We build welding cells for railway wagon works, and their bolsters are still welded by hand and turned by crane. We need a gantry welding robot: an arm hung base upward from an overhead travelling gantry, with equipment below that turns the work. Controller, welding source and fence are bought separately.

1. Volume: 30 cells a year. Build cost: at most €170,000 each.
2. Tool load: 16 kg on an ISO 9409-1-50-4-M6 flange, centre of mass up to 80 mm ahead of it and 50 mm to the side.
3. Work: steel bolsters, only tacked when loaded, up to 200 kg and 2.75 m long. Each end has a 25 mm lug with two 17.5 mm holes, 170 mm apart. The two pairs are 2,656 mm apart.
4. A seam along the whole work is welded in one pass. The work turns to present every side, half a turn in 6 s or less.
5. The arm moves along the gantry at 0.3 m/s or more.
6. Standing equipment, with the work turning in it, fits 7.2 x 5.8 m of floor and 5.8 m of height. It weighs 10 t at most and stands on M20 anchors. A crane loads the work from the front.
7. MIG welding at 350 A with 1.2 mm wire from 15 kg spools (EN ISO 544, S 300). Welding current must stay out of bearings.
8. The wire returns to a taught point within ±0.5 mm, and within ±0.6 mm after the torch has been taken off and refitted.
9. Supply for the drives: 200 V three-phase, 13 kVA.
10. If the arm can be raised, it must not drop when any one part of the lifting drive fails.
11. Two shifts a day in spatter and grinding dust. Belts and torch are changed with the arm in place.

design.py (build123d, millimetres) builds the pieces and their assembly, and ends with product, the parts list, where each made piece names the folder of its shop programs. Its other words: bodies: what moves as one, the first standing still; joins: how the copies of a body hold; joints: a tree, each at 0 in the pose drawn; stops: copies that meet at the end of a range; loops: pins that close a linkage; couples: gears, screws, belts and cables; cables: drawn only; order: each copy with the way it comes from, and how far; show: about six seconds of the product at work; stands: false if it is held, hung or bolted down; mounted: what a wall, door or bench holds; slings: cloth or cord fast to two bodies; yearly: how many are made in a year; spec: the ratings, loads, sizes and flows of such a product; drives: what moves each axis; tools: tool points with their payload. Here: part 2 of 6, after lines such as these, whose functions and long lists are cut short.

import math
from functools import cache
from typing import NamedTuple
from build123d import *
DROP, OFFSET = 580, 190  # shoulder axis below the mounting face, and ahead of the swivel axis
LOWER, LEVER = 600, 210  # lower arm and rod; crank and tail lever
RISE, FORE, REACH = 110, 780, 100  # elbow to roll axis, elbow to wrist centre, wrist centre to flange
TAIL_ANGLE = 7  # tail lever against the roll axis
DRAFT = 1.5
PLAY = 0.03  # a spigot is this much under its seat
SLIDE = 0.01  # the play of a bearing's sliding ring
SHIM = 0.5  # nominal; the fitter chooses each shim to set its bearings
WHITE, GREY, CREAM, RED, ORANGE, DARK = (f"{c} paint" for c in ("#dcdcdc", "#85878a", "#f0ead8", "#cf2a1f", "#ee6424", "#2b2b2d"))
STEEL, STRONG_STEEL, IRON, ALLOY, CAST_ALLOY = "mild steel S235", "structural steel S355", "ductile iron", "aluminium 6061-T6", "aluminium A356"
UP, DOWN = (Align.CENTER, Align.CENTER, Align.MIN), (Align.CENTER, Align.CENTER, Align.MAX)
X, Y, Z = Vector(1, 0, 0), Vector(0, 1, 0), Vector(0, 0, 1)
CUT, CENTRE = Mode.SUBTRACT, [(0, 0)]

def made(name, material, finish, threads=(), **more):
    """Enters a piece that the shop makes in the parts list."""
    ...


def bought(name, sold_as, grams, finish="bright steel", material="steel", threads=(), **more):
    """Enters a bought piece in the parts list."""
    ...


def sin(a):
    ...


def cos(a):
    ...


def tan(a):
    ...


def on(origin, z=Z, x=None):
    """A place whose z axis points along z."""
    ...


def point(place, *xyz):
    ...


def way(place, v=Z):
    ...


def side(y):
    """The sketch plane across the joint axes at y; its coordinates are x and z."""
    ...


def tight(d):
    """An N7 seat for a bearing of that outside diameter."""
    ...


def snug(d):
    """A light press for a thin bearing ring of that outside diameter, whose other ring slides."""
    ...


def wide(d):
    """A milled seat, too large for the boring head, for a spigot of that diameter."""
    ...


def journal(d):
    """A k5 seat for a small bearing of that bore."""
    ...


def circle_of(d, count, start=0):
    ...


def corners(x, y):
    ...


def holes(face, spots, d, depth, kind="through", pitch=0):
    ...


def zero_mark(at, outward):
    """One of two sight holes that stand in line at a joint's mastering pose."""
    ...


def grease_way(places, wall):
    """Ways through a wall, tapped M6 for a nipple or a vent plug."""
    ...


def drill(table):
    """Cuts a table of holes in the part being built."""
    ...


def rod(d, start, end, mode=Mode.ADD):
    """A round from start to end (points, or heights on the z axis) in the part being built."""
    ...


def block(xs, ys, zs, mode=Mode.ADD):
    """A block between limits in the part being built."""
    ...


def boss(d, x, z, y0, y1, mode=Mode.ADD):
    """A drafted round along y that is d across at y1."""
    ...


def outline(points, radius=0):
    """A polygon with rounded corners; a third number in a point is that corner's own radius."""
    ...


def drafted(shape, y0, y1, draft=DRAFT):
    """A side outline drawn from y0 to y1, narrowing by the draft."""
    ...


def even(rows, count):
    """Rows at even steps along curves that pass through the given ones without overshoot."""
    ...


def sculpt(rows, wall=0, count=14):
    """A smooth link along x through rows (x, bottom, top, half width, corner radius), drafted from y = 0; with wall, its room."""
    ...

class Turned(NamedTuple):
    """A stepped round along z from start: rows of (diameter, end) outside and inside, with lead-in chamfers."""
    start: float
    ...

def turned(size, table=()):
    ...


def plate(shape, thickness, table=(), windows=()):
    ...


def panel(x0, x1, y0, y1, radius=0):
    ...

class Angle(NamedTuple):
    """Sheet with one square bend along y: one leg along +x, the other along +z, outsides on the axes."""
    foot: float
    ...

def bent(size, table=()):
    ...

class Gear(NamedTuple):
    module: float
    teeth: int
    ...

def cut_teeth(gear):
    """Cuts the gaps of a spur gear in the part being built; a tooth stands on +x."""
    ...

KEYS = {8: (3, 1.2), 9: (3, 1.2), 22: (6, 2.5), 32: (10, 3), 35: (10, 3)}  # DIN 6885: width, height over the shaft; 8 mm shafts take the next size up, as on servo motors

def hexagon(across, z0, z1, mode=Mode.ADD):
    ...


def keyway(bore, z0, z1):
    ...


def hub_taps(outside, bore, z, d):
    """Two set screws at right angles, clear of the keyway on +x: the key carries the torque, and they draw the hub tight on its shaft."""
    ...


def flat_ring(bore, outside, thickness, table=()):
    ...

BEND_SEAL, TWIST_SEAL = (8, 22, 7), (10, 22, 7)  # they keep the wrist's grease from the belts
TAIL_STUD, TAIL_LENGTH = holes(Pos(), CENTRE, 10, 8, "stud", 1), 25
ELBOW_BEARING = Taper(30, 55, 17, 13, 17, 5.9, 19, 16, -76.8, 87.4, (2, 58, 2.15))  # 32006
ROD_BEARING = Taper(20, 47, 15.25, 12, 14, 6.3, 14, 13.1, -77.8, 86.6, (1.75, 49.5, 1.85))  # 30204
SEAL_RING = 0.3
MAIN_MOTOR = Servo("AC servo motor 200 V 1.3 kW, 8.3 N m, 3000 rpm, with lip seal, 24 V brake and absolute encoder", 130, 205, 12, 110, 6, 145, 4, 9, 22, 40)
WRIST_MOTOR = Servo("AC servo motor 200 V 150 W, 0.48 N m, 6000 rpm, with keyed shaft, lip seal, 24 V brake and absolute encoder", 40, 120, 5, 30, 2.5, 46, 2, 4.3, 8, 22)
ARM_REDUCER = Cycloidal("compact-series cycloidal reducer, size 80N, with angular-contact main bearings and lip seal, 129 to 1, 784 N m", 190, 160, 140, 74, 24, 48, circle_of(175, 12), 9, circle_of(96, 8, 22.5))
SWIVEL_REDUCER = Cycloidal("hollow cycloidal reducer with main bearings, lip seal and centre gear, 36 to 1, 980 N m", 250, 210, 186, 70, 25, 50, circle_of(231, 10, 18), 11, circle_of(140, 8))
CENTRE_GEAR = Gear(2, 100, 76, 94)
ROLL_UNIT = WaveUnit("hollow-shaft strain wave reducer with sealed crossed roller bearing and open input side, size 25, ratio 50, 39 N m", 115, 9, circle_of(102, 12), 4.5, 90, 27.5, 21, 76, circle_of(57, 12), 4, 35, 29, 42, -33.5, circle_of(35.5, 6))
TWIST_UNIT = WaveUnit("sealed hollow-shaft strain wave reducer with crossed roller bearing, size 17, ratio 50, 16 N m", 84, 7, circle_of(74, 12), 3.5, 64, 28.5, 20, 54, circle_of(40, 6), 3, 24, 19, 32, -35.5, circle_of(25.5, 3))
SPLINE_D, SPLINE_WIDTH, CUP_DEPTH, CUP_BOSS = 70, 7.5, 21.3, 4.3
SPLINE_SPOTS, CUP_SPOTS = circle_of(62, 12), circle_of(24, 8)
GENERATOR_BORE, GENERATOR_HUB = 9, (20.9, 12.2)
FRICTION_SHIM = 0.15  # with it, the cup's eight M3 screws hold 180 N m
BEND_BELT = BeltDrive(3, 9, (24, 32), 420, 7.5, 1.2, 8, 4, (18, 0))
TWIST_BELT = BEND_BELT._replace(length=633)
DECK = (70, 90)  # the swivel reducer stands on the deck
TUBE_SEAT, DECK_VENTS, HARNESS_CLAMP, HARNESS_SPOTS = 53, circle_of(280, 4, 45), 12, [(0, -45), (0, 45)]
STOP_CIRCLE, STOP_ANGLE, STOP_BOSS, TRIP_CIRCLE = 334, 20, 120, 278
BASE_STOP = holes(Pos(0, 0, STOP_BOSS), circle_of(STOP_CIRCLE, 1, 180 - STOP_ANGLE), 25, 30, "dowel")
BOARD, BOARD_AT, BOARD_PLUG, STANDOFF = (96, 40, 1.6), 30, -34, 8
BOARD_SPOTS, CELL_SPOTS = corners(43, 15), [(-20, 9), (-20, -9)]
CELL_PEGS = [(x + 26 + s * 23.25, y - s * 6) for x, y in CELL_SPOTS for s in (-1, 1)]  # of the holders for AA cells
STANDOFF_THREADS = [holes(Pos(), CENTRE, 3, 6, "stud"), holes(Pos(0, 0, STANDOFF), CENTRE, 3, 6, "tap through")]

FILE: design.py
@bought("Standoff", "brass board spacer M3, 8 long, with a 6 mm stud", 2, "brass", "brass", STANDOFF_THREADS)
def make_standoff():
    with BuildPart() as post:
        hexagon(5.5, 0, STANDOFF)
        drill(STANDOFF_THREADS)
    return post.part


@made("Battery board", "FR4", "green plastic")
def make_battery_board():
    return plate(panel(-BOARD[0] / 2, BOARD[0] / 2, -BOARD[1] / 2, BOARD[1] / 2), BOARD[2], [holes(Pos(0, 0, BOARD[2]), spots, d, BOARD[2]) for spots, d in ((BOARD_SPOTS, 3.2), (CELL_PEGS, 2.6))])


# ---------------------------------------------------------------- turning head: origin on the mounting face, the arm reaches toward -x
SHOULDER = Vector(-OFFSET, 0, -DROP)
SKIRT, SKIRT_TOP, HEAD_BOTTOM, HUB = 440, -162, -270, 262
HUB_FACE = -DECK[1] - SWIVEL_REDUCER.back
GEAR_FLOOR, MOTOR_SEAT = -188, -215
CHEEK_IN, CHEEK_WEB, CHEEK_OUT, RING, RING_BORE = 94, (128, 142), 175, 114, 196
OUTPUT_Y = 88  # the output faces of the shoulder and elbow reducers
REDUCER_SEAT = OUTPUT_Y + ARM_REDUCER.seat
SWIVEL_PINION = Gear(2, 25, 30, 50)
SWIVEL_MOTOR = on((CENTRE_GEAR.radius + SWIVEL_PINION.radius, 0, MOTOR_SEAT), Z, Y)
CHEEK = [(-OFFSET - RING, -DROP), (-OFFSET, -640), (-54, -640, 8), (-54, -428, 30), (112, -265, 8), (112, -245, 8), (-216, -245, 8), (-OFFSET - RING, -420, 70)]
CHEEK_POCKET = [(-222, -296), (52, -296), (-72, -420), (-72, -478), (-OFFSET, -456, 60), (-286, -490, 8), (-286, -424)]
SKIRT_PAD = (-127, 167, -280, -213)
HOLLOW_FLOOR, PAD_HOLLOW, PAD_HOLLOW_HIGH = -256, (-104, 144, -198, -110), 22  # the skirt's hollow reaches on into the pad
SERVICE_SPOTS = [(-229, -316), (-183, -316)]  # the junction box's plate on the near cheek
VALVE_SPOTS = [(-130, -310), (-22, -310)]
GUARD_PLACE = on((-OFFSET - RING + 50 * tan(DRAFT), -CHEEK_IN - 50, -DROP), (-cos(DRAFT), -sin(DRAFT), 0), Z)
GUARD_SPOTS = [(10, 0), (38, 0)]
GAUGE_PLACE = on((145, -216, -247), -Y, Z)
GAUGE_SPOTS = [(-12, 0), (12, 0)]
GUARD_TAPS, GAUGE_TAPS = holes(GUARD_PLACE, GUARD_SPOTS, 5, 9, "tap"), holes(GAUGE_PLACE, GAUGE_SPOTS, 5, 9, "tap")
MOTOR_WAY, MOTOR_WAY_D, SIGNAL_WAY = (-106, -442), 40, (-215, -412)  # cable holes in the cheeks; a motor's plug passes the first
HEAD_CLIP = holes(on((-20, CHEEK_IN, -381), -Y, (1, 0, -1)), CENTRE, 6, 13, "tap")  # the shoulder's slack begins here
HEAD_CLEAT, CLEAT_SPOTS = on((19, CHEEK_OUT, -341), Y, (-1, 0, -1)), [(-68, 0), (68, 0)]  # and that of the outside leads here
HEAD_EARTH = holes(on((-50, 0, MOTOR_SEAT), -Z, -X), CENTRE, 6, 13, "tap")
LINK_BUFFER, LINK_BUFFER_STUD = Turned(0, ((40, 30),), (), 2), holes(Pos(), CENTRE, 8, 14, "stud")
SHOULDER_STOP = Pos(SHOULDER) * Rot(0, 241, 0) * Pos(285, 0, -93 - LINK_BUFFER.outer[0][1])  # meets the lower arm a degree past its range
BROW_TAP = holes(SHOULDER_STOP, CENTRE, 8, 17, "tap")
BROW = [(-120, -200, 5), (-214, -200, 12), *((*tuple(point(SHOULDER_STOP, u, 0, 0))[::2], 4) for u in (21, -21)), (-120, -290, 5)]
SWIVEL_GREASE = holes(on((0, 0, MOTOR_SEAT), -Z), [(-55, -45), (-55, 45)], 6, GEAR_FLOOR - MOTOR_SEAT, "tap through")
HEAD_DRAINS = [holes(Pos(0, 0, z), [(x, -y), (x, y)], 7, depth) for x, y, z, depth in ((-150, 70, -198, 17), (125, 125, HOLLOW_FLOOR, 22))]
SIGNAL_WAYS, MOTOR_WAYS = ([holes(on((x, s * CHEEK_WEB[1], z), Y * s), CENTRE, d, CHEEK_WEB[1] - CHEEK_WEB[0]) for s in (1, -1)] for (x, z), d in ((SIGNAL_WAY, 20), (MOTOR_WAY, MOTOR_WAY_D)))
WELL_BORES = (("seat of the seal", 72, 0, 8), ("way for the cable tube", 58, 0, GEAR_FLOOR - MOTOR_SEAT + 1),  # diameter, x, depth
              ("room for the O-ring", 115.2, SWIVEL_MOTOR.position.X, 1.5), ("seat of the motor", wide(MAIN_MOTOR.spigot), SWIVEL_MOTOR.position.X, 7),
              ("room for the pinion", 60, SWIVEL_MOTOR.position.X, SWIVEL_PINION.end + 3))
HEAD_STOP = holes(Pos(0, 0, SKIRT_TOP), circle_of(STOP_CIRCLE, 1, STOP_ANGLE), BASE_STOP.d, BASE_STOP.depth, "dowel")
HEAD_TRIP = holes(Pos(0, 0, SKIRT_TOP), circle_of(TRIP_CIRCLE, 1, -STOP_ANGLE), 12, 19, "dowel")
HEAD_HOLES = [holes(Pos(0, 0, HUB_FACE), SWIVEL_REDUCER.case_spots, 10, 18, "tap"), holes(SWIVEL_MOTOR * Rot(180, 0, 0), MAIN_MOTOR.spots, 8, 15, "tap"), SWIVEL_GREASE,
              *(holes(on(SHOULDER + Y * s * REDUCER_SEAT, Y * s), ARM_REDUCER.case_spots, 8, REDUCER_SEAT - CHEEK_IN, "tap through") for s in (-1, 1)),
              holes(on((0, -CHEEK_OUT, 0), -Y), SERVICE_SPOTS + VALVE_SPOTS, 6, 12, "tap"),
              *HEAD_DRAINS, *SIGNAL_WAYS, HEAD_STOP, HEAD_TRIP, holes(on((0, 0, MOTOR_SEAT), -Z), HARNESS_SPOTS, 5, 10, "tap"), GUARD_TAPS, GAUGE_TAPS,
              HEAD_CLIP, holes(HEAD_CLEAT, CLEAT_SPOTS, 6, 13, "tap"), HEAD_EARTH, BROW_TAP, zero_mark((-264, CHEEK_IN, -513), -Y)]


@cache
def head_skin():
    r = SKIRT / 2
    with BuildSketch() as cheek_outline:
        add(outline(CHEEK))
        with Locations((-OFFSET, -DROP)):
            Circle(RING)
    with BuildPart() as head:
        revolve(side(0) * outline([(0, HUB_FACE), (HUB / 2, HUB_FACE), (HUB / 2, SKIRT_TOP), (r, SKIRT_TOP), (r, -206, 4), (r - 8, -214, 4),
                                   (r - 8, HEAD_BOTTOM, 8), (0, HEAD_BOTTOM - 12)]), Axis.Z)
        for s in (-1, 1):
            cheek = drafted(cheek_outline.sketch, s * CHEEK_IN, s * CHEEK_OUT)
            add(cheek.fillet(2.5, cheek.faces().sort_by(Axis.Y)[-(s > 0)].edges()))
            add(drafted(outline(BROW), 0, s * (CHEEK_OUT - 6), 1.2))
            add(drafted(outline(CHEEK_POCKET, 12), s * (CHEEK_OUT + 1), s * CHEEK_WEB[1], 3), mode=CUT)
        for x, z in SERVICE_SPOTS + VALVE_SPOTS:
            boss(36, x, z, -138, -CHEEK_OUT)
        with Locations((SWIVEL_MOTOR.position.X, 0, SKIRT_TOP)):  # the roof of the pinion's room
            Cone(38, 35, 7, align=UP)
        add(drafted(panel(*SKIRT_PAD, 10), 0, GAUGE_PLACE.position.Y))
    return head.part


@cache
def head_room():
    with BuildPart() as room:
        rod(SKIRT - 44, HOLLOW_FLOOR, SKIRT_TOP + 5)  # hollows round the hub
        extrude(Pos(0, 0, HOLLOW_FLOOR) * panel(*PAD_HOLLOW, 10), PAD_HOLLOW_HIGH, dir=Z)
        rod(HUB + 4, -260, 0, CUT)
        block((-SKIRT, SKIRT), (-CHEEK_IN - 14, CHEEK_IN + 14), (-260, -198), CUT)
        block((0, SKIRT), (-84, 84), (-260, 0), CUT)
        for s in (-1, 1):
            add(drafted(outline(CHEEK_POCKET, 12), s * (CHEEK_IN - 2), s * CHEEK_WEB[0], 3))
    return room.part


@cache
def head_well():
    """The well between the cheeks in which the swivel motor stands."""
    with BuildPart() as well:
        extrude(Pos(0, 0, MOTOR_SEAT + 2) * outline([(-196, -CHEEK_IN + 1), (168, -CHEEK_IN + 1), (194, -68), (194, 68), (168, CHEEK_IN - 1), (-196, CHEEK_IN - 1)], 12), 90, dir=-Z)
        extrude(Pos(0, 0, MOTOR_SEAT + 2) * panel(*MOTOR_PAD, 12), 2, dir=-Z, mode=CUT)
    return well.part


MOTOR_PAD = (-72, 188, -64, 64)


@made("Head", IRON, WHITE)
def make_head():
    with BuildPart() as head:
        add(head_skin())
        add([head_room(), head_well()], mode=CUT)
        rod(wide(SWIVEL_REDUCER.body), GEAR_FLOOR, 0, CUT)
        for _, d, x, depth in WELL_BORES:
            rod(d, (x, 0, MOTOR_SEAT), (x, 0, MOTOR_SEAT + depth), CUT)
        rod(wide(ARM_REDUCER.body), SHOULDER - Y * CHEEK_OUT, SHOULDER + Y * CHEEK_OUT, CUT)
        for s in (-1, 1):
            rod(RING_BORE, SHOULDER + Y * s * REDUCER_SEAT, SHOULDER + Y * s * (CHEEK_OUT + 1), CUT)
        drill(HEAD_HOLES + MOTOR_WAYS)
    return head.part


@bought("Cheek grommet", "slit rubber cable bushing for a 40 mm hole in a 14 mm wall, for a 10 mm cable", 30, "black rubber", "rubber")
def make_cheek_grommet():
    wall = MOTOR_WAYS[0].depth
    return turned(Turned(-wall - 3, ((MOTOR_WAY_D + 1.6, -wall), (MOTOR_WAY_D, 0), (MOTOR_WAY_D + 6, 3)), ((10, 3),), 0.4))


@bought("Link buffer", "urethane stop buffer 40 x 30 with an M8 stud", 65, "black rubber", "rubber", [LINK_BUFFER_STUD])
def make_link_buffer():
    return turned(LINK_BUFFER, [LINK_BUFFER_STUD])


SWIVEL_PINION_BLANK = Turned(8, ((42, SWIVEL_PINION.start), (54, SWIVEL_PINION.end)), ((MAIN_MOTOR.shaft, SWIVEL_PINION.end),))
SWIVEL_PINION_HOLES = [holes(on((21, 0, 18), X), CENTRE, 6, 8, "tap through")]


def pinion(blank, gear, table):
    bore = blank.inner[0][0]
    with BuildPart() as wheel:
        add(turned(blank, table))
        cut_teeth(gear)
        if bore in KEYS:
            keyway(bore, blank.start, gear.end)
    return wheel.part


@made("Swivel pinion", "alloy steel 42CrMo4", "bright steel")
def make_swivel_pinion():
    return pinion(SWIVEL_PINION_BLANK, SWIVEL_PINION, SWIVEL_PINION_HOLES)


ADAPTER_FACE, ADAPTER_STEP, ADAPTER_ROOM = 101, 83, ARM_REDUCER.length + 2  # from the reducer's output face
ADAPTER = Turned(ARM_REDUCER.back, ((ARM_REDUCER.flange, ADAPTER_STEP), (160, ADAPTER_FACE)), ((ARM_REDUCER.body, ADAPTER_ROOM), (45, 80), (52, 94), (MAIN_MOTOR.spigot, ADAPTER_FACE)))
ADAPTER_HOLES = [holes(Pos(0, 0, ADAPTER_STEP), ARM_REDUCER.case_spots, 9, ADAPTER_STEP - ADAPTER.start),
                 holes(Pos(0, 0, ADAPTER_FACE), MAIN_MOTOR.spots, 8, 15, "tap"), holes(Pos(0, 0, ADAPTER_FACE), circle_of(145, 2, 90), 6, ADAPTER_FACE - ADAPTER_ROOM, "tap through")]


@made("Motor adapter", ALLOY, "aluminium")
def make_motor_adapter():
    return turned(ADAPTER, ADAPTER_HOLES)


# fittings on the near cheek; plates lie on z = 0 with the head's x and z as their x and y
SHEET, BOX_PLATE, BOX_FOOT, STRAP = 3, 5, 3.5, 8
JUNCTION_AT, RELAY_AT, VALVE_AT, SENSOR_AT = (-215, -412), (-283, -425), (-80, -335), (-100, -402)
JUNCTION, RELAY, VALVE, SENSOR = (100, 72, 85), (28, 34, 60), (76, 56, 62), (90, 56, 55)
LIMIT_SWITCH = (52, 30, 14)


def box_spots(size):
    return [(s * (size[0] / 2 - 7), s * (size[1] / 2 - 7)) for s in (-1, 1)]


def box_holes(size):
    """A box is held by two screws at the bottom of wells."""
    return [holes(Pos(0, 0, BOX_FOOT), box_spots(size), 4.5, BOX_FOOT), holes(Pos(0, 0, size[2]), box_spots(size), 9, size[2] - BOX_FOOT, "flat")]


def box_taps(at, size):
    return holes(Pos(*at, BOX_PLATE), box_spots(size), 4, BOX_PLATE, "tap through")


def switch_taps(place):
    return holes(place, box_spots(LIMIT_SWITCH), 4, 8, "tap")


def fitting_box(size, ports=()):
    w, h, high = size
    with BuildPart() as box:
        extrude(panel(-w / 2, w / 2, -h / 2, h / 2, 3), high)
        fillet(box.edges().group_by(Axis.Z)[-1], 1.5)
        with BuildSketch(Plane.XY.offset(0.8 * high)):  # the lid's seam
            Rectangle(w, h)
            RectangleRounded(w - 1.6, h - 1.6, 3, mode=CUT)
        extrude(amount=1, mode=CUT)
        drill([*box_holes(size), *ports])
    return box.part


SERVICE_PLATE_HOLES = [holes(Pos(0, 0, BOX_PLATE), SERVICE_SPOTS, 6.6, BOX_PLATE), holes(Pos(0, 0, BOX_PLATE), [SIGNAL_WAY], 20, BOX_PLATE),
                       box_taps(JUNCTION_AT, JUNCTION), box_taps(RELAY_AT, RELAY), holes(Pos(0, 0, BOX_PLATE), [(-275, -316), (-194, -339)], 6.6, BOX_PLATE)]
VALVE_PORTS = holes(on((0, VALVE[1] / 2, 40), Y), [(-14, 0), (7, 0)], TAIL_STUD.d, 10, "tap", TAIL_STUD.pitch)
VALVE_PLATE_HOLES = [holes(Pos(0, 0, BOX_PLATE), VALVE_SPOTS, 6.6, BOX_PLATE), box_taps(VALVE_AT, VALVE), box_taps(SENSOR_AT, SENSOR)]


@made("Service plate", STEEL, "#d8cbc4 paint")
def make_service_plate():
    return plate(outline([(-300, -294), (-155, -294), (-155, -462), (-235, -462), (-270, -505), (-300, -505)], 4), BOX_PLATE, SERVICE_PLATE_HOLES)


@made("Valve plate", STEEL, DARK)
def make_valve_plate():
    return plate(outline([(-150, -296), (-6, -296), (-6, -358), (-52, -358), (-52, -434), (-150, -434)], 4), BOX_PLATE, VALVE_PLATE_HOLES)


@bought("Junction box", "junction box with terminal strip, 250 V 16 A", 450, "#77787f paint", "aluminium")
def make_junction_box():
    return fitting_box(JUNCTION)


@bought("Relay", "enclosed relay 24 V 2 A for the shock sensor", 60, "#6b6468 plastic", "PC")
def make_relay():
    return fitting_box(RELAY)


@bought("Gas valve", "shielding gas solenoid valve 24 V 5 W in a housing", 420, "white plastic", "PA6", [VALVE_PORTS])
def make_gas_valve():
    with BuildPart() as gland:  # for the coil's lead
        hexagon(15, 0, 5)
        rod(12, 5, 10)
    with BuildPart() as valve:
        add([fitting_box(VALVE, [VALVE_PORTS]), on((0, -VALVE[1] / 2, 40), -Y) * gland.part])
    return valve.part


@bought("Touch sense unit", "seam-finding touch sense unit 24 V 3 W", 350, "black plastic", "ABS")
def make_touch_sense_unit():
    return fitting_box(SENSOR)


GUARD = Angle(225, 42, 104, 4, 10)
GUARD_HOLES = [holes(Pos(GUARD.foot - 14, 0, GUARD.thickness), [(0, u) for u, _ in GUARD_SPOTS], 5.5, GUARD.thickness)]
GAUGE_DROP, REGULATOR_SPOTS = 92, [(-58, 0), (-74, 0)]
STRAP_HOLES = [holes(Pos(0, 0, STRAP), GAUGE_SPOTS + [(x - GAUGE_DROP, y) for x, y in REGULATOR_SPOTS], 5.5, STRAP)]
REGULATOR_TAPS = holes(Rot(180, 0, 0), REGULATOR_SPOTS, 5, 9, "tap")
GAUGE_PORT, GAUGE_STUD = (holes(on((-36, 0, 18), X), CENTRE, 12, depth, kind, 1.5) for depth, kind in ((12, "tap"), (10, "stud")))


@made("Motor guard", STEEL, "#d8cbc4 paint")
def make_motor_guard():
    return bent(GUARD, GUARD_HOLES)


@made("Gauge strap", STEEL, WHITE)
def make_gauge_strap():
    return plate(panel(-GAUGE_DROP - 84, 22, -14, 14, 4), STRAP, STRAP_HOLES)


@bought("Gas regulator", "shielding gas regulator 0 to 6 bar", 480, "#4a3c38 paint", "brass", [REGULATOR_TAPS, GAUGE_PORT])
def make_gas_regulator():
    with BuildPart() as body:
        block((-82, -36), (-17, 17), (0, 34))
        rod(30, (-118, 0, 17), (-82, 0, 17))
        drill([REGULATOR_TAPS, GAUGE_PORT])
    return body.part


@bought("Gauge", "pressure gauge 63 mm, 0 to 6 bar, M12 x 1.5 below", 130, "white paint", "brass", [GAUGE_STUD])
def make_gauge():
    with BuildPart() as gauge:
        add(turned(Turned(2, ((66, 34),), (), 1.5)))
        rod(58, 32, 34, CUT)
        rod(16, GAUGE_STUD.places[0].position, (0, 0, 18))
        drill([GAUGE_STUD])
    return gauge.part


# ---------------------------------------------------------------- lower arm, crank and rod: x from the first pivot to the second, y along the pivots
LOWER_ROWS = ((0, -90, 34, 82, 12), (120, -93, 28, 82, 12), (225, -93, 22, 82, 12), (325, -92, 15, 82, 12), (400, -84, 13, 83, 12),
              (470, -73, 17, 93, 12), (530, -61, 24, 102, 12), (LOWER, -44, 40, 105, 12))
LOWER_WALL, LOWER_HUB, HUB_NEAR, HUB_WEB = 12, 184, -45, 54
FORK_IN, FORK_OUT, FORK_THROAT, ELBOW_BOSS = 80, 110, 528, 96
ELBOW_SLEEVE, ROD_SLEEVE = 40, 30  # the bores that take the pivot caps; each pair is finished in line, in one pass
# The harness leaves for the elbow through a lined slot in the arm's back, in which it is free to rise, sink and slide
SLOT_START, SLOT_HALF, SLOT_ZS, SLOT_CORNER, LINER_WALL, LINER_ZS = 466, 42, (-38, 36), 20, 5, (-2, 25)
THROAT_FACE, ENTRY_SPOTS = on((FORK_THROAT, 0, 8), X), [(-54, 0), (54, 0)]
HUB_ENTRY = holes(on((-101, 51, 0), (-cos(30), sin(30), 0)), CENTRE, 25, 41)  # it faces the head's clip in mid-range
ROD_EYE, EYE_HALF, ROD_HALF = 68, 24, 19
EYE_CREST = ROD_EYE / 2 + EYE_HALF * tan(DRAFT)
CLEVIS_IN, CLEVIS_OUT, CRANK_HUB, CRANK_EYE, CRANK_THROAT, CRANK_DRAFT, TAIL_BOSS = 26, 54, 166, 80, 121, 1.2, 84
# Crank and lower arm work between these included angles. A degree further a limit switch opens, and at two an eye of the rod lands on a buffer.
# One switch faces the crank's flat flank, the other the casing's tail boss; the gap is 15 at the range's end, 12 at the trip and 9 at the buffer
INCLUDED, HUB_FLAT, LINK_SWITCH_Y, SWITCH_RANGE, SWITCH_WAY = (35, 152), 77, 40, 12, 48
LINK_TRIPS, LINK_ENDS = ((INCLUDED[0] - past, INCLUDED[1] + past) for past in (1, 2))
LINK_STOPS = [Pos(x + LEVER * cos(a), 0, LEVER * sin(a) - EYE_CREST - LINK_BUFFER.outer[0][1]) for x, a in zip((0, LOWER), LINK_ENDS)]
LINK_TARGETS = [Rot(0, -LINK_TRIPS[0], 0) * Pos(175, LINK_SWITCH_Y, (CLEVIS_OUT + LINK_SWITCH_Y) * tan(CRANK_DRAFT) - CRANK_EYE / 2),
                Pos(LOWER + LEVER * cos(LINK_TRIPS[1]), LINK_SWITCH_Y, LEVER * sin(LINK_TRIPS[1]) - TAIL_BOSS / 2 - (CLEVIS_OUT - LINK_SWITCH_Y) * tan(DRAFT))]
LINK_SWITCHES = [target * Pos(0, 0, -SWITCH_RANGE - LIMIT_SWITCH[2]) for target in LINK_TARGETS]
LINK_PADS = [(154, 206, 63), (385, 441, 31)]  # as cast: from, to, top
BUFFER_SEAT, SWITCH_SEAT = (-38, 38, -30, 22), (-33, 36, 22 - LINK_SWITCH_Y, 30)  # milled, each about its own middle
LOWER_HOLES = [holes(on((0, OUTPUT_Y, 0), Y), ARM_REDUCER.output_spots, 12, 22, "tap"), HUB_ENTRY, holes(THROAT_FACE, ENTRY_SPOTS, 5, 13, "tap"),
               *(holes(stop, CENTRE, 8, 17, "tap") for stop in LINK_STOPS), *map(switch_taps, LINK_SWITCHES), *(holes(switch, CENTRE, 8, SWITCH_WAY) for switch in LINK_SWITCHES),
               holes(on((382, -83, 0), -Y), [(0, -62), (0, -12)], 6, 13, "tap through"), zero_mark((0, 60, -93), -Z), zero_mark((LOWER + 42, -FORK_OUT, 0), -Y)]


@cache
def lower_arm_skin():
    with BuildPart() as arm:
        add(sculpt(LOWER_ROWS, count=21))
        boss(LOWER_HUB, 0, 0, 0, OUTPUT_Y + 3)
        boss(LOWER_HUB + 2 * (OUTPUT_Y + 3 + HUB_NEAR) * tan(DRAFT), 0, 0, 0, HUB_NEAR)
        for s in (-1, 1):
            boss(ELBOW_BOSS, LOWER, 0, 0, s * FORK_OUT)
        boss(236, 0, 0, -100, HUB_NEAR, CUT)  # room for the crank's hub
        add(drafted(panel(60, 226, -6, 80, 6), -100, -52), mode=CUT)  # and for its lever
        for y in (-100, 100):
            add(drafted(panel(-70, 70, HUB_FLAT, 110), y, 0), mode=CUT)  # and for the rod
        for x0, x1, top in LINK_PADS:
            for y in (-20, LINK_SWITCH_Y + 18):
                add(drafted(panel(x0, x1, 0, top, 4), 0, y))
    return arm.part


@cache
def lower_arm_room():
    with BuildPart() as room:
        add(sculpt(((40, *LOWER_ROWS[1][1:]), *LOWER_ROWS[1:6], (FORK_THROAT - 14, -64, 22, 92, 12)), LOWER_WALL))
        rod(150, (0, HUB_NEAR - 5, 0), (0, HUB_WEB, 0))
        block((0, 132), (-100, HUB_NEAR + LOWER_WALL), (-100, 100), CUT)
        block((0, 238), (-100, -40), (-18, 100), CUT)
        block((0, 100), (HUB_WEB, 100), (-100, 100), CUT)
        rod(150, (0, HUB_NEAR - 5, 0), (0, 0, 0))
        block((-70, 70), (-100, 100), (HUB_FLAT - 10, 100), CUT)
        extrude(Pos(0, 0, SLOT_ZS[0]) * panel(SLOT_START, LOWER, -SLOT_HALF, SLOT_HALF, SLOT_CORNER), SLOT_ZS[1] - SLOT_ZS[0])
        extrude(Pos(0, 0, -80) * panel(FORK_THROAT, LOWER + 70, -FORK_IN, FORK_IN, 8), 145)
    return room.part


@made("Lower arm", CAST_ALLOY, WHITE)
def make_lower_arm():
    with BuildPart() as arm:
        add(lower_arm_skin())
        add(lower_arm_room(), mode=CUT)
        rod(wide(ARM_REDUCER.output), (0, OUTPUT_Y, 0), (0, FORK_OUT, 0), CUT)
        rod(ELBOW_SLEEVE, (LOWER, -FORK_OUT, 0), (LOWER, FORK_OUT, 0), CUT)
        for places, seat in ((LINK_STOPS, BUFFER_SEAT), (LINK_SWITCHES, SWITCH_SEAT)):
            for place in places:
                extrude(place * panel(*seat, 6), 40, mode=CUT)
        drill(LOWER_HOLES)
    return arm.part


@bought("Hub grommet", "beaded rubber cable bushing for a 25 mm hole, slit", 8, "black rubber", "rubber")
def make_hub_grommet():
    return turned(Turned(-HUB_ENTRY.depth, ((26.4, 2.5 - HUB_ENTRY.depth), (HUB_ENTRY.d, -1), (30, 1)), ((19, 1),), 0.4))


@made("Harness guide", "PA12", "black plastic")
def make_harness_guide():
    """A round-edged liner for the slot, with an ear on each side of the throat."""
    x, y, r, t, ear = SLOT_START + 1, SLOT_HALF - 1, SLOT_CORNER, LINER_WALL, ENTRY_SPOTS[1][0] + 9
    half = [(x, y, r), (FORK_THROAT, y), (FORK_THROAT, ear, 2), (FORK_THROAT + t, ear, 2), (FORK_THROAT + t, y - t, t), (x + t, y - t, r - t)]
    with BuildPart() as guide:
        extrude(Pos(0, 0, LINER_ZS[0]) * outline(half + [(p[0], -p[1], *p[2:]) for p in half[::-1]]), LINER_ZS[1] - LINER_ZS[0])
        fillet(guide.edges().group_by(Axis.Z)[0] + guide.edges().group_by(Axis.Z)[-1], 1.8)
        drill([holes(THROAT_FACE * Pos(0, 0, t), ENTRY_SPOTS, 5.5, t)])
    return guide.part


CRANK_KNEE = 150  # where the crank's arm ends, beside the clevis
CLEVIS = panel(CRANK_THROAT, LEVER + 70, -CLEVIS_IN, CLEVIS_IN, 12)
CRANK_HOLES = [holes(on((0, -OUTPUT_Y, 0), -Y), ARM_REDUCER.output_spots, 12, 22, "tap")]


@cache
def crank_skin():
    r = CRANK_EYE / 2
    with BuildPart() as crank:
        boss(CRANK_HUB, 0, 0, -CLEVIS_OUT, -OUTPUT_Y - 3)
        add(drafted(outline([(30, -62), (CRANK_KNEE, -r + 4, 20), (CRANK_KNEE, r - 4, 20), (30, 62)], 5), -CLEVIS_OUT, -OUTPUT_Y + 2))
        add(drafted(outline([(99, -16, 8), (140, -r, 8), (LEVER + r, -r, r - 1), (LEVER + r, r, r - 1), (99, r, 8)]), -CLEVIS_OUT, CLEVIS_OUT, CRANK_DRAFT))
    return crank.part


@made("Crank", IRON, WHITE)
def make_crank():
    with BuildPart() as crank:
        add(crank_skin())
        extrude(CLEVIS, CRANK_EYE, both=True, mode=CUT)
        rod(wide(ARM_REDUCER.output), (0, -OUTPUT_Y, 0), (0, -FORK_OUT, 0), CUT)
        rod(ROD_SLEEVE, (LEVER, -CLEVIS_OUT, 0), (LEVER, CLEVIS_OUT, 0), CUT)
        drill(CRANK_HOLES)
    return crank.part

ROD_GREASE = grease_way([Pos(x, 0, EYE_CREST) for x in (0, LOWER)], 16)
ROD_OUTLINE = [(0, -20, 3), (45, -17, 60), (123, 2, 150), (LOWER, -22, 3), (LOWER, 17, 3), (123, 42, 150), (45, 23, 60), (0, 20, 3)]


@cache
def link_rod_skin():
    with BuildPart() as link:
        for s in (-1, 1):
            half = drafted(outline(ROD_OUTLINE), 0, s * ROD_HALF, 2)
            add(half.fillet(2, half.faces().sort_by(Axis.Y)[-(s > 0)].edges()))
            for x in (0, LOWER):
                boss(ROD_EYE, x, 0, 0, s * EYE_HALF)
    return link.part


def bearing_seats(b, x, half):
    """One bore for two cups back to back, with a circlip's groove behind each, in the part being built."""
    _, groove, width = b.circlip
    rod(tight(b.outside), (x, -half, 0), (x, half, 0), CUT)
    for s in (-1, 1):
        rod(groove, (x, s * (half - b.width), 0), (x, s * (half - b.width - width), 0), CUT)


@made("Link rod", CAST_ALLOY, WHITE)
def make_link_rod():
    with BuildPart() as link:
        add(link_rod_skin())
        for x in (0, LOWER):
            bearing_seats(ROD_BEARING, x, EYE_HALF)
        drill(ROD_GREASE)
    return link.part


TIE_WIDTH, WELD_CABLE, SENSE_LEAD, WIRE_CONDUIT, FORK_TIE_AT = 7.6, 20, 10, 12, (540, -40)


def cable_tie(skin, x, corner, d):
    """A strap round a link at x, and round a cable of diameter d on the link's far side."""
    box = (skin & Pos(x) * Box(TIE_WIDTH, 400, 400)).bounding_box()
    half, middle, high = box.max.Y + 0.05, box.center().Z, box.size.Z / 2 + 0.05
    top = [(-half, high - 0.03 * half, corner), (0, high), (half, high - 0.03 * half, corner / 2), (half + d, d / 3)]
    inside = Plane.YZ.offset(x) * Pos(0, middle) * outline(top + [(p[0], -p[1], *p[2:]) for p in top[::-1]])
    with BuildPart() as tie:
        extrude(offset(inside, 1.2, mode=Mode.PRIVATE), TIE_WIDTH / 2, both=True)
        block((x - 5, x + 5), (half + d, half + d + 6), (middle - 4, middle + 4))
        block((x - TIE_WIDTH / 2, x + TIE_WIDTH / 2), (half + d + 1.2, half + d + 4.8), (middle - 4, middle + 4), CUT)
        extrude(inside, 7, both=True, mode=CUT)
    return tie.part


@bought("Arm tie", "nylon strap 7.6 wide, 750 long", 9, "#8fc0ee plastic", "PA6", flexible=True)
def make_arm_tie():
    return cable_tie(lower_arm_skin(), 255, 11, WELD_CABLE)


def cheek_tie(d):
    """A strap round the far cheek of the fork, and round a cable of diameter d on its outside."""
    x, z = FORK_TIE_AT
    box = (lower_arm_skin() & Pos(x, FORK_IN + 50) * Box(TIE_WIDTH, 100, 400)).bounding_box()
    inner, outer, low, high = FORK_IN - 0.05, box.max.Y + 0.05, box.min.Z - 0.05, box.max.Z + 0.05
    bulge = [(outer + d, z - d / 3), (outer + d, z + d / 3)] if d else []
    inside = Plane.YZ.offset(x) * outline([(inner, low), (outer, low, 8), *bulge, (outer, high, 8), (inner, high)])
    with BuildPart() as tie:
        extrude(offset(inside, 1.2, mode=Mode.PRIVATE), TIE_WIDTH / 2, both=True)
        block((x - 5, x + 5), (inner + 2, inner + 10), (low - 6, low - 0.5))
        extrude(inside, 7, both=True, mode=CUT)
    return tie.part


@bought("Fork tie", "nylon strap 7.6 wide, 300 long", 4, "#8a8a8c plastic", "PA6", flexible=True)
def make_fork_tie():
    return cheek_tie(WELD_CABLE)


@bought("Near fork tie", "nylon strap 7.6 wide, 300 long", 4, "#8a8a8c plastic", "PA6", flexible=True)
def make_near_fork_tie():
    return cheek_tie(0).mirror(Plane.XZ)


@bought("Upper rod tie", "nylon strap 7.6 wide, 300 long", 4, "black plastic", "PA6", flexible=True)
def make_upper_rod_tie():
    return cable_tie(link_rod_skin(), 290, 1.5, SENSE_LEAD)


@bought("Lower rod tie", "nylon strap 7.6 wide, 300 long", 4, "black plastic", "PA6", flexible=True)
def make_lower_rod_tie():
    return cable_tie(link_rod_skin(), 420, 1.5, SENSE_LEAD)


# Each pivot: the screws in a pin's ends draw caps, shields, cones and spacer into one solid stack. The spacer is ground to give the bearings
# their preload, and the shims fill what is left between caps and fork, so that the screws load neither the rollers nor the cheeks
CAP_PRESS = 0.05  # each cap is pressed into its cheek, which closes its bore by 0.02 on to the pin: the stack can neither float nor turn
ELBOW_PIN, ROD_PIN = Turned(-96, ((ELBOW_BEARING.bore - SLIDE, 96),), (), 1), Turned(-38, ((ROD_BEARING.bore - SLIDE, 38),), (), 1)
ELBOW_PIN_HOLES = [holes(on((0, 0, s * 96), Z * s), CENTRE, 10, 22, "tap") for s in (-1, 1)]
ROD_PIN_HOLES = [holes(on((0, 0, s * 38), Z * s), CENTRE, 8, 16, "tap") for s in (-1, 1)]
LUG_HALF = FORK_IN - 2
ELBOW_SPACER, ROD_SPACER = (31, 40, 2 * (LUG_HALF - ELBOW_BEARING.inner)), (21, 28, 2 * (EYE_HALF - ROD_BEARING.inner))  # bore, outside, length
ELBOW_CAP = Turned(LUG_HALF + SEAL_RING, ((ELBOW_SLEEVE + CAP_PRESS, FORK_OUT + SHIM), (74, FORK_OUT + 6), (58, FORK_OUT + 9)), ((30, 98), (11, 108), (17, FORK_OUT + 9)), 1)
ROD_CAP = Turned(EYE_HALF + SEAL_RING, ((ROD_SLEEVE + CAP_PRESS, CLEVIS_OUT + SHIM), (54, CLEVIS_OUT + 4.5), (36, CLEVIS_OUT + 11)), ((20, 40), (9, 56), (14, CLEVIS_OUT + 11)), 0.8)


@made("Elbow pin", "alloy steel 42CrMo4", "bright steel")
def make_elbow_pin():
    return turned(ELBOW_PIN, ELBOW_PIN_HOLES)


@made("Rod pin", "alloy steel 42CrMo4", "bright steel")
def make_rod_pin():
    return turned(ROD_PIN, ROD_PIN_HOLES)


@made("Elbow spacer", "steel C45", "bright steel")
def make_elbow_spacer():
    return flat_ring(*ELBOW_SPACER)


@made("Rod spacer", "steel C45", "bright steel")
def make_rod_spacer():
    return flat_ring(*ROD_SPACER)


@made("Elbow cap", "steel C45", WHITE)
def make_elbow_cap():
    return turned(ELBOW_CAP)


@made("Rod cap", "steel C45", WHITE)
def make_rod_cap():
    return turned(ROD_CAP)


# ---------------------------------------------------------------- elbow casing: origin on the elbow pivot, the forearm toward -x
TAIL = Vector(LEVER * cos(TAIL_ANGLE), 0, LEVER * sin(TAIL_ANGLE))
CASING_ROWS = ((-72, -185, -35, 74, 70), (-30, -186, -24, 75, 64), (20, -187, -14, 76, 56), (70, -181, -4, 75, 48), (110, -167, 15, 72, 42),
               (150, -143, 34, 65, 36), (190, -105, 48, 53, 28), (218, -66, 50, 49, 22), (238, -14, 40, 44, 16))
CASING_WALL, CASING_FRONT, CASING_PILOT, LUG = 8, -60, 108, 88
SPLIT_ANGLE, MOTOR_RELIEF = 23.5, (56, 26)
SPLIT = on((-45, 0, -184), (sin(SPLIT_ANGLE), 0, -cos(SPLIT_ANGLE)))  # the cover's joint face, z outward
HATCH = (62, 232, -38, 38)
COVER_SPOTS, COVER_SEAT = [(44, 0), (142, -53), (142, 53)], 6
LEAD_AT, LEAD_HEIGHT, LEAD_HOLE = (216, 0), 36, 20
LAMP_AT, OUTLET_AT, OUTLET, FEEDER_SPOTS = (100, -82), (132, -28), (30, 56, 22), [(72, -92), (118, -82)]
ROLL_SPOTS = circle_of(130, 4, 45)
ROLL_FRAME = on((CASING_FRONT, 0, -RISE), -X, Y)  # the roll housing's joint face, z toward the wrist
ROLL_PINION, ROLL_GEAR = Gear(1, 26, 10.5, 19.5), Gear(1, 55, 0, 9)
ROLL_MOTOR_ANGLE = -12
ROLL_MOTOR_AT = circle_of(2 * (ROLL_PINION.radius + ROLL_GEAR.radius), 1, ROLL_MOTOR_ANGLE)[0]
NEAR_PAD, FAR_PAD = on((0, -LUG_HALF, 0), -Y), on((0, LUG_HALF, 0), Y)
MARK_AT, LUG_MOUTH = (0, -57), (65, ELBOW_BEARING.width - ELBOW_BEARING.cup)  # the lug is relieved down to the cups, so that the boring head reaches through
# The harness is clamped where it enters, on a pad that is parallel to the cover's joint face
CASING_ENTRY, ENTRY_WAY, ENTRY_CLAMP, ENTRY_CLAMP_SPOTS = on((76, 0, 3), -way(SPLIT)), (30, 20), (19, 31, 8), [(0, -24), (0, 24)]
ENTRY_TAPS = holes(CASING_ENTRY, ENTRY_CLAMP_SPOTS, 5, 14, "tap through")
ELBOW_GREASE = grease_way([on((-LUG / 2 - 1, 40, 0), -X)], 23)
CASING_HOLES = [holes(ROLL_FRAME, ROLL_SPOTS, 6, 14, "tap"), holes(SPLIT, COVER_SPOTS, 5, 11, "tap"),
                holes(NEAR_PAD, [LAMP_AT], 16, 22, "tap through", 1.5),
                holes(NEAR_PAD * Pos(*OUTLET_AT), box_spots(OUTLET), 4, 8, "tap"),
                holes(FAR_PAD, [(x, -z) for x, z in FEEDER_SPOTS], 8, 22, "tap through"), *ELBOW_GREASE, zero_mark(point(NEAR_PAD, *MARK_AT, 0), -Y)]
CASING_PADS = [(44, *LAMP_AT, -1), (60, *OUTLET_AT, -1), (16, *MARK_AT, -1), *((20, x, z, 1) for x, z in FEEDER_SPOTS)]


@cache
def casing_skin():
    with BuildPart() as casing:
        add(sculpt(CASING_ROWS))
        for s in (-1, 1):
            boss(LUG, 0, 0, 0, s * LUG_HALF)
            boss(TAIL_BOSS, TAIL.X, TAIL.Z, 0, s * CLEVIS_OUT)
        for d, x, z, s in CASING_PADS:
            boss(d, x, z, s * 30, s * LUG_HALF)
        pad = outline([tuple(point(CASING_ENTRY, s * ENTRY_CLAMP[0], 0, w))[::2] for s, w in ((-1, -10), (1, -10), (1, 3), (-1, 3))], 2)
        for s in (-1, 1):
            add(drafted(pad, 0, s * ENTRY_CLAMP[1]))
    return casing.part


@cache
def casing_hollow():
    return sculpt((*CASING_ROWS[:5], (150, -139, 30, 64, 36), (178, -112, 30, 56, 30)), CASING_WALL, 10)


@cache
def casing_room():
    with BuildPart() as room:
        add(casing_hollow())
        split(bisect_by=Plane(SPLIT).offset(-10), keep=Keep.BOTTOM)
        block((-100, CASING_FRONT + 22), (-100, 100), (-200, 0), CUT)
        block((128, 200), (-100, 100), (-42, 100), CUT)
        rod(LUG - 14, (0, -100, 0), (0, 100, 0), CUT)
        for d, x, z, s in CASING_PADS:
            rod(d, (x, s * (LUG_HALF - 22), z), (x, s * 100, z), CUT)
        for spot in COVER_SPOTS:
            rod(22, point(SPLIT, *spot, 0), point(SPLIT, *spot, -19), CUT)
        rod(CASING_PILOT - 8, point(ROLL_FRAME, 0, 0, 20), point(ROLL_FRAME, 0, 0, -30))
        extrude(SPLIT * Pos(0, 0, 12) * panel(*HATCH, 25), -26)
    return room.part


@cache
def tail_slot():
    with BuildPart() as slot:
        extrude(side(0) * outline([(118, 80), (118, 30), (172, -18, 20), (275, -18), (275, 80)]), CLEVIS_IN, both=True)
    return slot.part


@made("Elbow casing", CAST_ALLOY, WHITE)
def make_elbow_casing():
    with BuildPart() as casing:
        add(casing_skin())
        split(bisect_by=Plane(SPLIT), keep=Keep.BOTTOM)
        split(bisect_by=Plane(ROLL_FRAME), keep=Keep.BOTTOM)
        add([casing_room(), tail_slot()], mode=CUT)
        rod(wide(CASING_PILOT), ROLL_FRAME.position, point(ROLL_FRAME, 0, 0, -5), CUT)
        rod(MOTOR_RELIEF[0], point(ROLL_FRAME, *ROLL_MOTOR_AT, 0), point(ROLL_FRAME, *ROLL_MOTOR_AT, -MOTOR_RELIEF[1]), CUT)
        bearing_seats(ELBOW_BEARING, 0, LUG_HALF)
        drill([holes(face, CENTRE, *LUG_MOUTH, "flat") for face in (NEAR_PAD, FAR_PAD)])
        rod(ROD_SLEEVE, TAIL - Y * CLEVIS_OUT, TAIL + Y * CLEVIS_OUT, CUT)
        for s in (-1, 1):
            rod(TAIL_BOSS + 4, TAIL + Y * s * CLEVIS_OUT, TAIL + Y * s * LUG_HALF, CUT)
        extrude(CASING_ENTRY * panel(-ENTRY_CLAMP[0] - 1, ENTRY_CLAMP[0] + 1, -LUG_HALF, LUG_HALF), 5, mode=CUT)
        drill([*CASING_HOLES, ENTRY_TAPS, holes(CASING_ENTRY, CENTRE, *ENTRY_WAY)])
    return casing.part


@made("Casing cover", "PA12", WHITE)
def make_casing_cover():
    with BuildPart() as room:
        add(sculpt((*CASING_ROWS[:6], (184, -108, 44, 55, 29)), 4, 10))
        for spot in COVER_SPOTS:
            rod(18, point(SPLIT, *spot, -1), point(SPLIT, *spot, 60), CUT)
        rod(30, point(SPLIT, *LEAD_AT, LEAD_HEIGHT - 14), point(SPLIT, *LEAD_AT, 60), CUT)
    with BuildPart() as cover:
        add(sculpt(CASING_ROWS))
        rod(36, point(SPLIT, *LEAD_AT, 10), point(SPLIT, *LEAD_AT, LEAD_HEIGHT))
        rod(38, point(SPLIT, *LEAD_AT, LEAD_HEIGHT), point(SPLIT, *LEAD_AT, 60), CUT)
        split(bisect_by=Plane(SPLIT), keep=Keep.TOP)
        add(room.part, mode=CUT)
        drill([holes(SPLIT * Pos(0, 0, COVER_SEAT), COVER_SPOTS, 5.5, COVER_SEAT), holes(SPLIT * Pos(0, 0, 60), COVER_SPOTS, 11, 60 - COVER_SEAT),
               holes(SPLIT * Pos(0, 0, LEAD_HEIGHT), [LEAD_AT], LEAD_HOLE, 16)])
    return cover.part


LAMP_STUD = holes(Pos(), CENTRE, 16, 14, "stud", 1.5)


@bought("Power lamp", "servo power lamp 24 V 1 W, red, M16 x 1.5", 30, "#e0526a plastic", "PC", [LAMP_STUD])
def make_power_lamp():
    with BuildPart() as lamp:
        rod(32, 0, 36)
        fillet(lamp.edges().sort_by(Axis.Z)[-1], 13)
        rod(38, 0, 8)
        drill([LAMP_STUD])
    return lamp.part


@bought("Outlet box", "terminal box for the tool's signal lines, 24 V 2 A", 90, "#cfcfcb plastic", "PBT")
def make_outlet_box():
    return fitting_box(OUTLET)


@bought("Lead grommet", "beaded rubber cable bushing for a 20 mm hole", 15, "#3d3438 rubber", "rubber")
def make_lead_grommet():
    return turned(Turned(-17, ((LEAD_HOLE + 1.6, -14), (LEAD_HOLE, 0), (36, 14), (26, 28)), ((13.6, 28),), 1))


@bought("Elbow cable clamp", "split cable entry clamp with a rubber insert for a 19 mm bundle", 35, "black plastic", "PA6")
def make_elbow_cable_clamp():
    (x, y, high), (d, wall) = ENTRY_CLAMP, ENTRY_WAY
    with BuildPart() as clamp:
        extrude(panel(-x, x, -y, y, 8), high)
        rod(d - 0.5, 4 - wall, 0)
        rod(19, -wall, high, CUT)
        fillet(clamp.edges().filter_by(GeomType.CIRCLE).filter_by(lambda e: abs(e.radius - 9.5) < 0.01), 3)
        drill([holes(Pos(0, 0, high), ENTRY_CLAMP_SPOTS, 5.5, high)])
    return clamp.part


ROLL_SEAT = 51  # the roll reducer's seat, from the casing
ROLL_FACE = ROLL_SEAT + ROLL_UNIT.face
ROLL_HOUSING = Turned(-3, ((CASING_PILOT - PLAY, 0), (146, 12), (136, ROLL_FACE - 4)), ((28, 2), (34, 6), (62, 22.5), (ROLL_UNIT.body, ROLL_SEAT), (116, ROLL_FACE - 4)))
ROLL_MOTOR = Pos(*ROLL_MOTOR_AT, 0) * Rot(0, 0, ROLL_MOTOR_ANGLE - 135)
ROLL_HOUSING_HOLES = [holes(Pos(0, 0, ROLL_FACE - 4), ROLL_SPOTS, 11, ROLL_FACE - 16, "flat"), holes(Rot(180, 0, 0), ROLL_SPOTS, 6.6, 12),
                      holes(Pos(0, 0, ROLL_SEAT), ROLL_UNIT.spots, 4, 9, "tap"),
                      holes(ROLL_MOTOR * on((0, 0, -3), -Z), CENTRE, 56, 3, "flat"), holes(ROLL_MOTOR * Rot(180, 0, 0), CENTRE, WRIST_MOTOR.spigot, 23, "flat"),
                      holes(ROLL_MOTOR * Rot(180, 0, 90), WRIST_MOTOR.spots, 4, 9, "tap")]
ROLL_GREASE = grease_way([on((0, s * 68, 18), Y * s) for s in (-1, 1)], 38)
ROLL_MARKS = [zero_mark((68, 0, z), X) for z in (ROLL_FACE - 10, 6)]  # on housing and flange
ROLL_PINION_BLANK = Turned(3.5, ((18, ROLL_PINION.start), (28, ROLL_PINION.end)), ((8, ROLL_PINION.end),), 0.3)
ROLL_PINION_HOLES = [hub_taps(ROLL_PINION_BLANK.outer[0][0], WRIST_MOTOR.shaft, 7, 4)]
ROLL_GEAR_BLANK = Turned(0, ((57, ROLL_GEAR.end),), ((ROLL_UNIT.bore, 7), (ROLL_UNIT.end, ROLL_GEAR.end)), 0.3)
ROLL_GEAR_HOLES = [holes(Rot(180, 0, 0), ROLL_UNIT.end_spots, 3.4, 7)]
NECK_SPOTS, NECK_PILOT, ROLL_PLATE = circle_of(112, 4, 45), 80, 14
ROLL_FLANGE = Turned(-2, ((136, ROLL_PLATE), (NECK_PILOT - PLAY, ROLL_PLATE + 4)), ((ROLL_UNIT.output, 0), (39, 3), (27, ROLL_PLATE + 4)))
ROLL_FLANGE_HOLES = [holes(Pos(0, 0, ROLL_PLATE + 4), ROLL_UNIT.output_spots, 4.5, ROLL_PLATE + 4), holes(Pos(0, 0, ROLL_PLATE), NECK_SPOTS, 8, ROLL_PLATE + 2, "tap through")]
ROLL_LINER = Turned(-ROLL_FACE - 3, ((26, 0.1), (38.5, 3), (27.08, ROLL_PLATE + 4)), ((22, ROLL_PLATE + 4),))  # its collar is shut in under the flange


@made("Roll housing", ALLOY, WHITE)
def make_roll_housing():
    return turned(ROLL_HOUSING, [*ROLL_HOUSING_HOLES, *ROLL_GREASE, ROLL_MARKS[0]])


@made("Roll pinion", "alloy steel 42CrMo4", "bright steel")
def make_roll_pinion():
    return pinion(ROLL_PINION_BLANK, ROLL_PINION, ROLL_PINION_HOLES)


@made("Roll gear", "alloy steel 42CrMo4", "bright steel")
def make_roll_gear():
    return pinion(ROLL_GEAR_BLANK, ROLL_GEAR, ROLL_GEAR_HOLES)


@made("Roll flange", ALLOY, WHITE)
def make_roll_flange():
    return turned(ROLL_FLANGE, [*ROLL_FLANGE_HOLES, ROLL_MARKS[1]])


@made("Roll liner", "acetal (POM)", "white plastic")
def make_roll_liner():
    return turned(ROLL_LINER)


# ---------------------------------------------------------------- forearm: origin at the wrist centre, x toward the elbow
NECK_END = FORE + CASING_FRONT - ROLL_FACE - ROLL_PLATE
NECK_ROWS = ((300, 56, 69), (370, 55, 66), (435, 51, 55), (505, 49, 49), (560, 55, 55), (610, 64, 64), (NECK_END + 8, 69, 69))  # x, half height, half width
COVER_SPAN, FORE_R, RIM_Y, FLOOR_Y, GAP_Y, THROAT = 364, 58, 72, 54, 44, 112
BELT_ROOM, CARTRIDGE_BORE = 47.5, 78
MOTOR_WINDOW = (136, 350, -25, 25)
SIDE_SPOTS = [(COVER_SPAN * k / 4, s * 51.5) for k in range(5) for s in (-1, 1)] + [(COVER_SPAN + 51.5, 0)]
CARTRIDGE_SPOTS, MOTOR_PLATE_SPOTS = circle_of(86, 6, 30), corners(24, 34)
FOREARM_HOLES = [row for s, b in ((1, BEND_BELT), (-1, TWIST_BELT)) for row in (
    holes(on((0, s * RIM_Y, 0), Y * s), SIDE_SPOTS, 4, 9, "tap"),
    holes(on((0, s * FLOOR_Y, 0), Y * s), CARTRIDGE_SPOTS + [(b.centres + x, z) for x, z in MOTOR_PLATE_SPOTS], 4, FLOOR_Y - GAP_Y, "tap through"))]
FOREARM_HOLES.append(zero_mark((0, 49, FORE_R - 1), Z))
NECK_FLANGE, SCALLOP = 14, (18, 110)
NECK_SEAT = on((NECK_END - NECK_FLANGE, 0, 0), -X)
NECK_HOLES = [holes(on((NECK_END, 0, 0), X), NECK_SPOTS, 9, NECK_FLANGE)]


def cover_outline(r):
    with BuildSketch() as shape:
        with Locations((COVER_SPAN / 2, 0)):
            SlotCenterToCenter(COVER_SPAN, 2 * r)
    return shape.sketch


def neck(rows):
    with BuildPart() as tube:
        for x, high, wide in even(rows, 12):
            with BuildSketch(Plane.YZ.offset(x)):
                Ellipse(wide + 0.01, high)
        loft()
    return tube.part


@cache
def forearm_skin():
    with BuildPart() as arm:
        for s in (-1, 1):
            add(drafted(cover_outline(FORE_R), 0, s * RIM_Y, 1.2))
        add(neck(NECK_ROWS))
    return arm.part


@cache
def forearm_room():
    with BuildPart() as room:
        extrude(side(0) * outline([(THROAT + 9, -49, 8), (392, -49, 40), (392, 49, 40), (THROAT + 9, 49, 8)]), GAP_Y, both=True)
        add(neck(((340, 43, 43), (435, 43, 43), (505, 41, 41), (560, 40, 40), (610, 37, 37), (NECK_END + 20, 36, 36))))
        extrude(side(0) * panel(*MOTOR_WINDOW, 10), RIM_Y, both=True)
    return room.part


@cache
def wrist_gap():
    with BuildPart() as gap:
        extrude(panel(-90, THROAT, -GAP_Y, GAP_Y, 10), 75, both=True)
    return gap.part


@cache
def neck_scallops():
    """Open channels to the heads of the flange's screws."""
    with BuildPart() as channels:
        with BuildSketch(Plane(NECK_SEAT)):
            with PolarLocations(math.hypot(*NECK_SPOTS[0]) + 10, len(NECK_SPOTS), 45):
                SlotCenterToCenter(20, SCALLOP[0])
        extrude(amount=SCALLOP[1])
    return channels.part


@made("Forearm", CAST_ALLOY, WHITE)
def make_forearm():
    with BuildPart() as arm:
        add(forearm_skin())
        split(bisect_by=Plane.YZ.offset(NECK_END), keep=Keep.BOTTOM)
        add([forearm_room(), wrist_gap(), neck_scallops()], mode=CUT)
        for s in (-1, 1):
            extrude(side(s * FLOOR_Y) * cover_outline(BELT_ROOM), 30, dir=Y * s, mode=CUT)
        rod(CARTRIDGE_BORE, (0, -RIM_Y, 0), (0, RIM_Y, 0), CUT)
        rod(NECK_PILOT, (NECK_END - 10, 0, 0), (NECK_END, 0, 0), CUT)
        drill(FOREARM_HOLES + NECK_HOLES)
    return arm.part


COVER_R, COVER_LIP, COVER_CROWN, COVER_HIGH, COVER_WALL, COVER_ROUND = 56, 5, 46, 16, 3, 6
SIDE_COVER_HOLES = [holes(Pos(0, 0, COVER_LIP), SIDE_SPOTS, 4.5, COVER_LIP)]


@made("Side cover", ALLOY, WHITE)
def make_side_cover():
    with BuildPart() as cover:
        extrude(cover_outline(COVER_CROWN), COVER_HIGH)
        fillet(cover.edges().group_by(Axis.Z)[-1], COVER_ROUND)
        extrude(cover_outline(COVER_R), COVER_LIP)
        extrude(cover_outline(COVER_CROWN - COVER_WALL - 1), COVER_HIGH - COVER_WALL, mode=CUT)
        drill(SIDE_COVER_HOLES)
    return cover.part


GASKET, GASKET_FITTED = 1, 0.85


@made("Cover gasket", "rubber", "black rubber")
def make_cover_gasket():
    return plate(cover_outline(COVER_R), GASKET, [holes(Pos(0, 0, GASKET), SIDE_SPOTS, 4.5, GASKET)], [cover_outline(BELT_ROOM)])


MOTOR_PLATE = 4
MOTOR_PLATE_HOLES = [holes(Pos(0, 0, MOTOR_PLATE), CENTRE, WRIST_MOTOR.spigot + 0.3, MOTOR_PLATE), holes(Pos(0, 0, MOTOR_PLATE), WRIST_MOTOR.spots, 4, MOTOR_PLATE, "tap through")]


@made("Motor plate", STEEL, "zinc steel")
def make_motor_plate():
    with BuildSketch() as slots:  # the plate slides to tension its belt
        with Locations(*MOTOR_PLATE_SPOTS):
            SlotCenterToCenter(5, 4.5)
    return plate(panel(-34, 34, -41, 41, 4), MOTOR_PLATE, MOTOR_PLATE_HOLES, [slots.sketch])


# ---------------------------------------------------------------- wrist: x along the twist axis; its round pieces are measured from the wrist centre
WRIST_D, WRIST_HALF, CUP_FLOOR = 102, 42, 22
TWIST_SEAT = REACH - 10 - TWIST_UNIT.face
SPLINE_SEAT = CUP_FLOOR + FRICTION_SHIM + CUP_DEPTH
PULLEY_Y, CARTRIDGE_TOP, SEAL_Y, SEAL_BOSS = 63, FLOOR_Y + 5, 62, 30
SEAL_BACK = on((0, 0, SEAL_Y + BEND_SEAL[2]), -Z)  # the lip faces the gears
BEND_BEARING, CHEEK_BEARING, SHAFT_BEARING, TIP_BEARING = (70, 86, 8), (40, 52, 7), (8, 16, 5), (5, 11, 5)  # bore, outside, width
TWIST_BORES = ((TWIST_UNIT.body, TWIST_SEAT - TWIST_UNIT.depth - 0.5), (39, 26), (29, -15))
BEND_BORES = ((snug(BEND_BEARING[1]), BEND_BEARING[2]), (79, BEND_BEARING[2] + 0.5), (54, WRIST_HALF - CUP_FLOOR))  # diameter, depth
CUP_SPIGOT, TIP_BORES = (16 - PLAY, 4), ((snug(TIP_BEARING[1]), WRIST_HALF - CUP_FLOOR + 1), (8.5, WRIST_HALF - CUP_FLOOR + 2))
CHEEK_BORES = ((snug(CHEEK_BEARING[1]), CHEEK_BEARING[2]), (47, CHEEK_BEARING[2] + 1), (28, WRIST_HALF))
BEARING_LEAD = 0.5
BEND_GREASE, BEVEL_GREASE = (grease_way([Rot(0, a, 0) * on((-WRIST_D / 2 - (WRIST_HALF + 6 - abs(y)) * tan(DRAFT), y, 0), -X) for a in (0, 30)], wall) for y, wall in ((26, 26), (-4, 40)))
WRIST_HOLES = [holes(on((TWIST_SEAT, 0, 0), X), TWIST_UNIT.spots, 3, 7, "tap"), holes(on((0, CUP_FLOOR, 0), Y), CUP_SPOTS, 3, 6.4, "tap"),
               *BEND_GREASE, *BEVEL_GREASE, zero_mark((0, 26, -51.5), -Z), zero_mark((TWIST_SEAT - 14, 0, -41.5), -Z)]


@cache
def wrist_skin():
    with BuildPart() as wrist:
        for s in (-1, 1):
            boss(WRIST_D, 0, 0, 0, s * WRIST_HALF)
        rod(TWIST_UNIT.flange - 1, (0, 0, 0), (TWIST_SEAT + 8, 0, 0))
    return wrist.part


@made("Wrist housing", CAST_ALLOY, WHITE)
def make_wrist_housing():
    with BuildPart() as wrist:
        add(wrist_skin())
        split(bisect_by=Plane.YZ.offset(TWIST_SEAT), keep=Keep.BOTTOM)
        for s, bores in ((1, BEND_BORES), (-1, CHEEK_BORES)):
            for d, depth in bores:
                rod(d, Y * s * (WRIST_HALF - depth), Y * s * WRIST_HALF, CUT)
            with Locations(on(Y * s * WRIST_HALF, Y * s)):
                Cone(bores[0][0] / 2, bores[0][0] / 2 + BEARING_LEAD, BEARING_LEAD, align=DOWN, mode=CUT)
        rod(CUP_SPIGOT[0], Y * CUP_FLOOR, Y * (CUP_FLOOR + CUP_SPIGOT[1]))  # centres the flexspline
        for d, depth in TIP_BORES:
            rod(d, Y * (WRIST_HALF - depth), Y * WRIST_HALF, CUT)
        for d, x in TWIST_BORES:
            rod(d, (x, 0, 0), (TWIST_SEAT, 0, 0), CUT)
        drill(WRIST_HOLES)
    return wrist.part


CARTRIDGE_SCREWS = holes(Pos(0, 0, CARTRIDGE_TOP), CARTRIDGE_SPOTS, 4.5, CARTRIDGE_TOP - FLOOR_Y)
BEND_CARTRIDGE = Turned(WRIST_HALF - BEND_BEARING[2], ((BEND_BEARING[0] - SLIDE, WRIST_HALF), (74.5, GAP_Y), (CARTRIDGE_BORE - PLAY, FLOOR_Y), (94, CARTRIDGE_TOP)), ((53, SPLINE_SEAT), (SPLINE_D, CARTRIDGE_TOP)))
BEND_CARTRIDGE_HOLES = [CARTRIDGE_SCREWS, holes(Pos(0, 0, SPLINE_SEAT), SPLINE_SPOTS, 3, SPLINE_SEAT - BEND_CARTRIDGE.start, "tap through")]
BEND_CAP = Turned(SPLINE_SEAT + SPLINE_WIDTH, ((SPLINE_D - PLAY, SEAL_Y), (SEAL_BOSS, SEAL_BACK.position.Z)),
                  ((53, 52), (24, 56), (SHAFT_BEARING[1] + SLIDE, 61), (13, SEAL_Y), (BEND_SEAL[1], SEAL_BACK.position.Z)), 0.3)
BEND_CAP_HOLES = [holes(Pos(0, 0, SEAL_Y), SPLINE_SPOTS, 3.4, SEAL_Y - BEND_CAP.start)]
BEND_SHAFT = Turned(CUP_FLOOR - 0.5, ((TIP_BEARING[0] - SLIDE, CUP_FLOOR + 4.3), (6.8, 30), (12, SPLINE_SEAT), (GENERATOR_BORE - SLIDE, 56), (journal(SHAFT_BEARING[0]), 83)), (), 0.3)
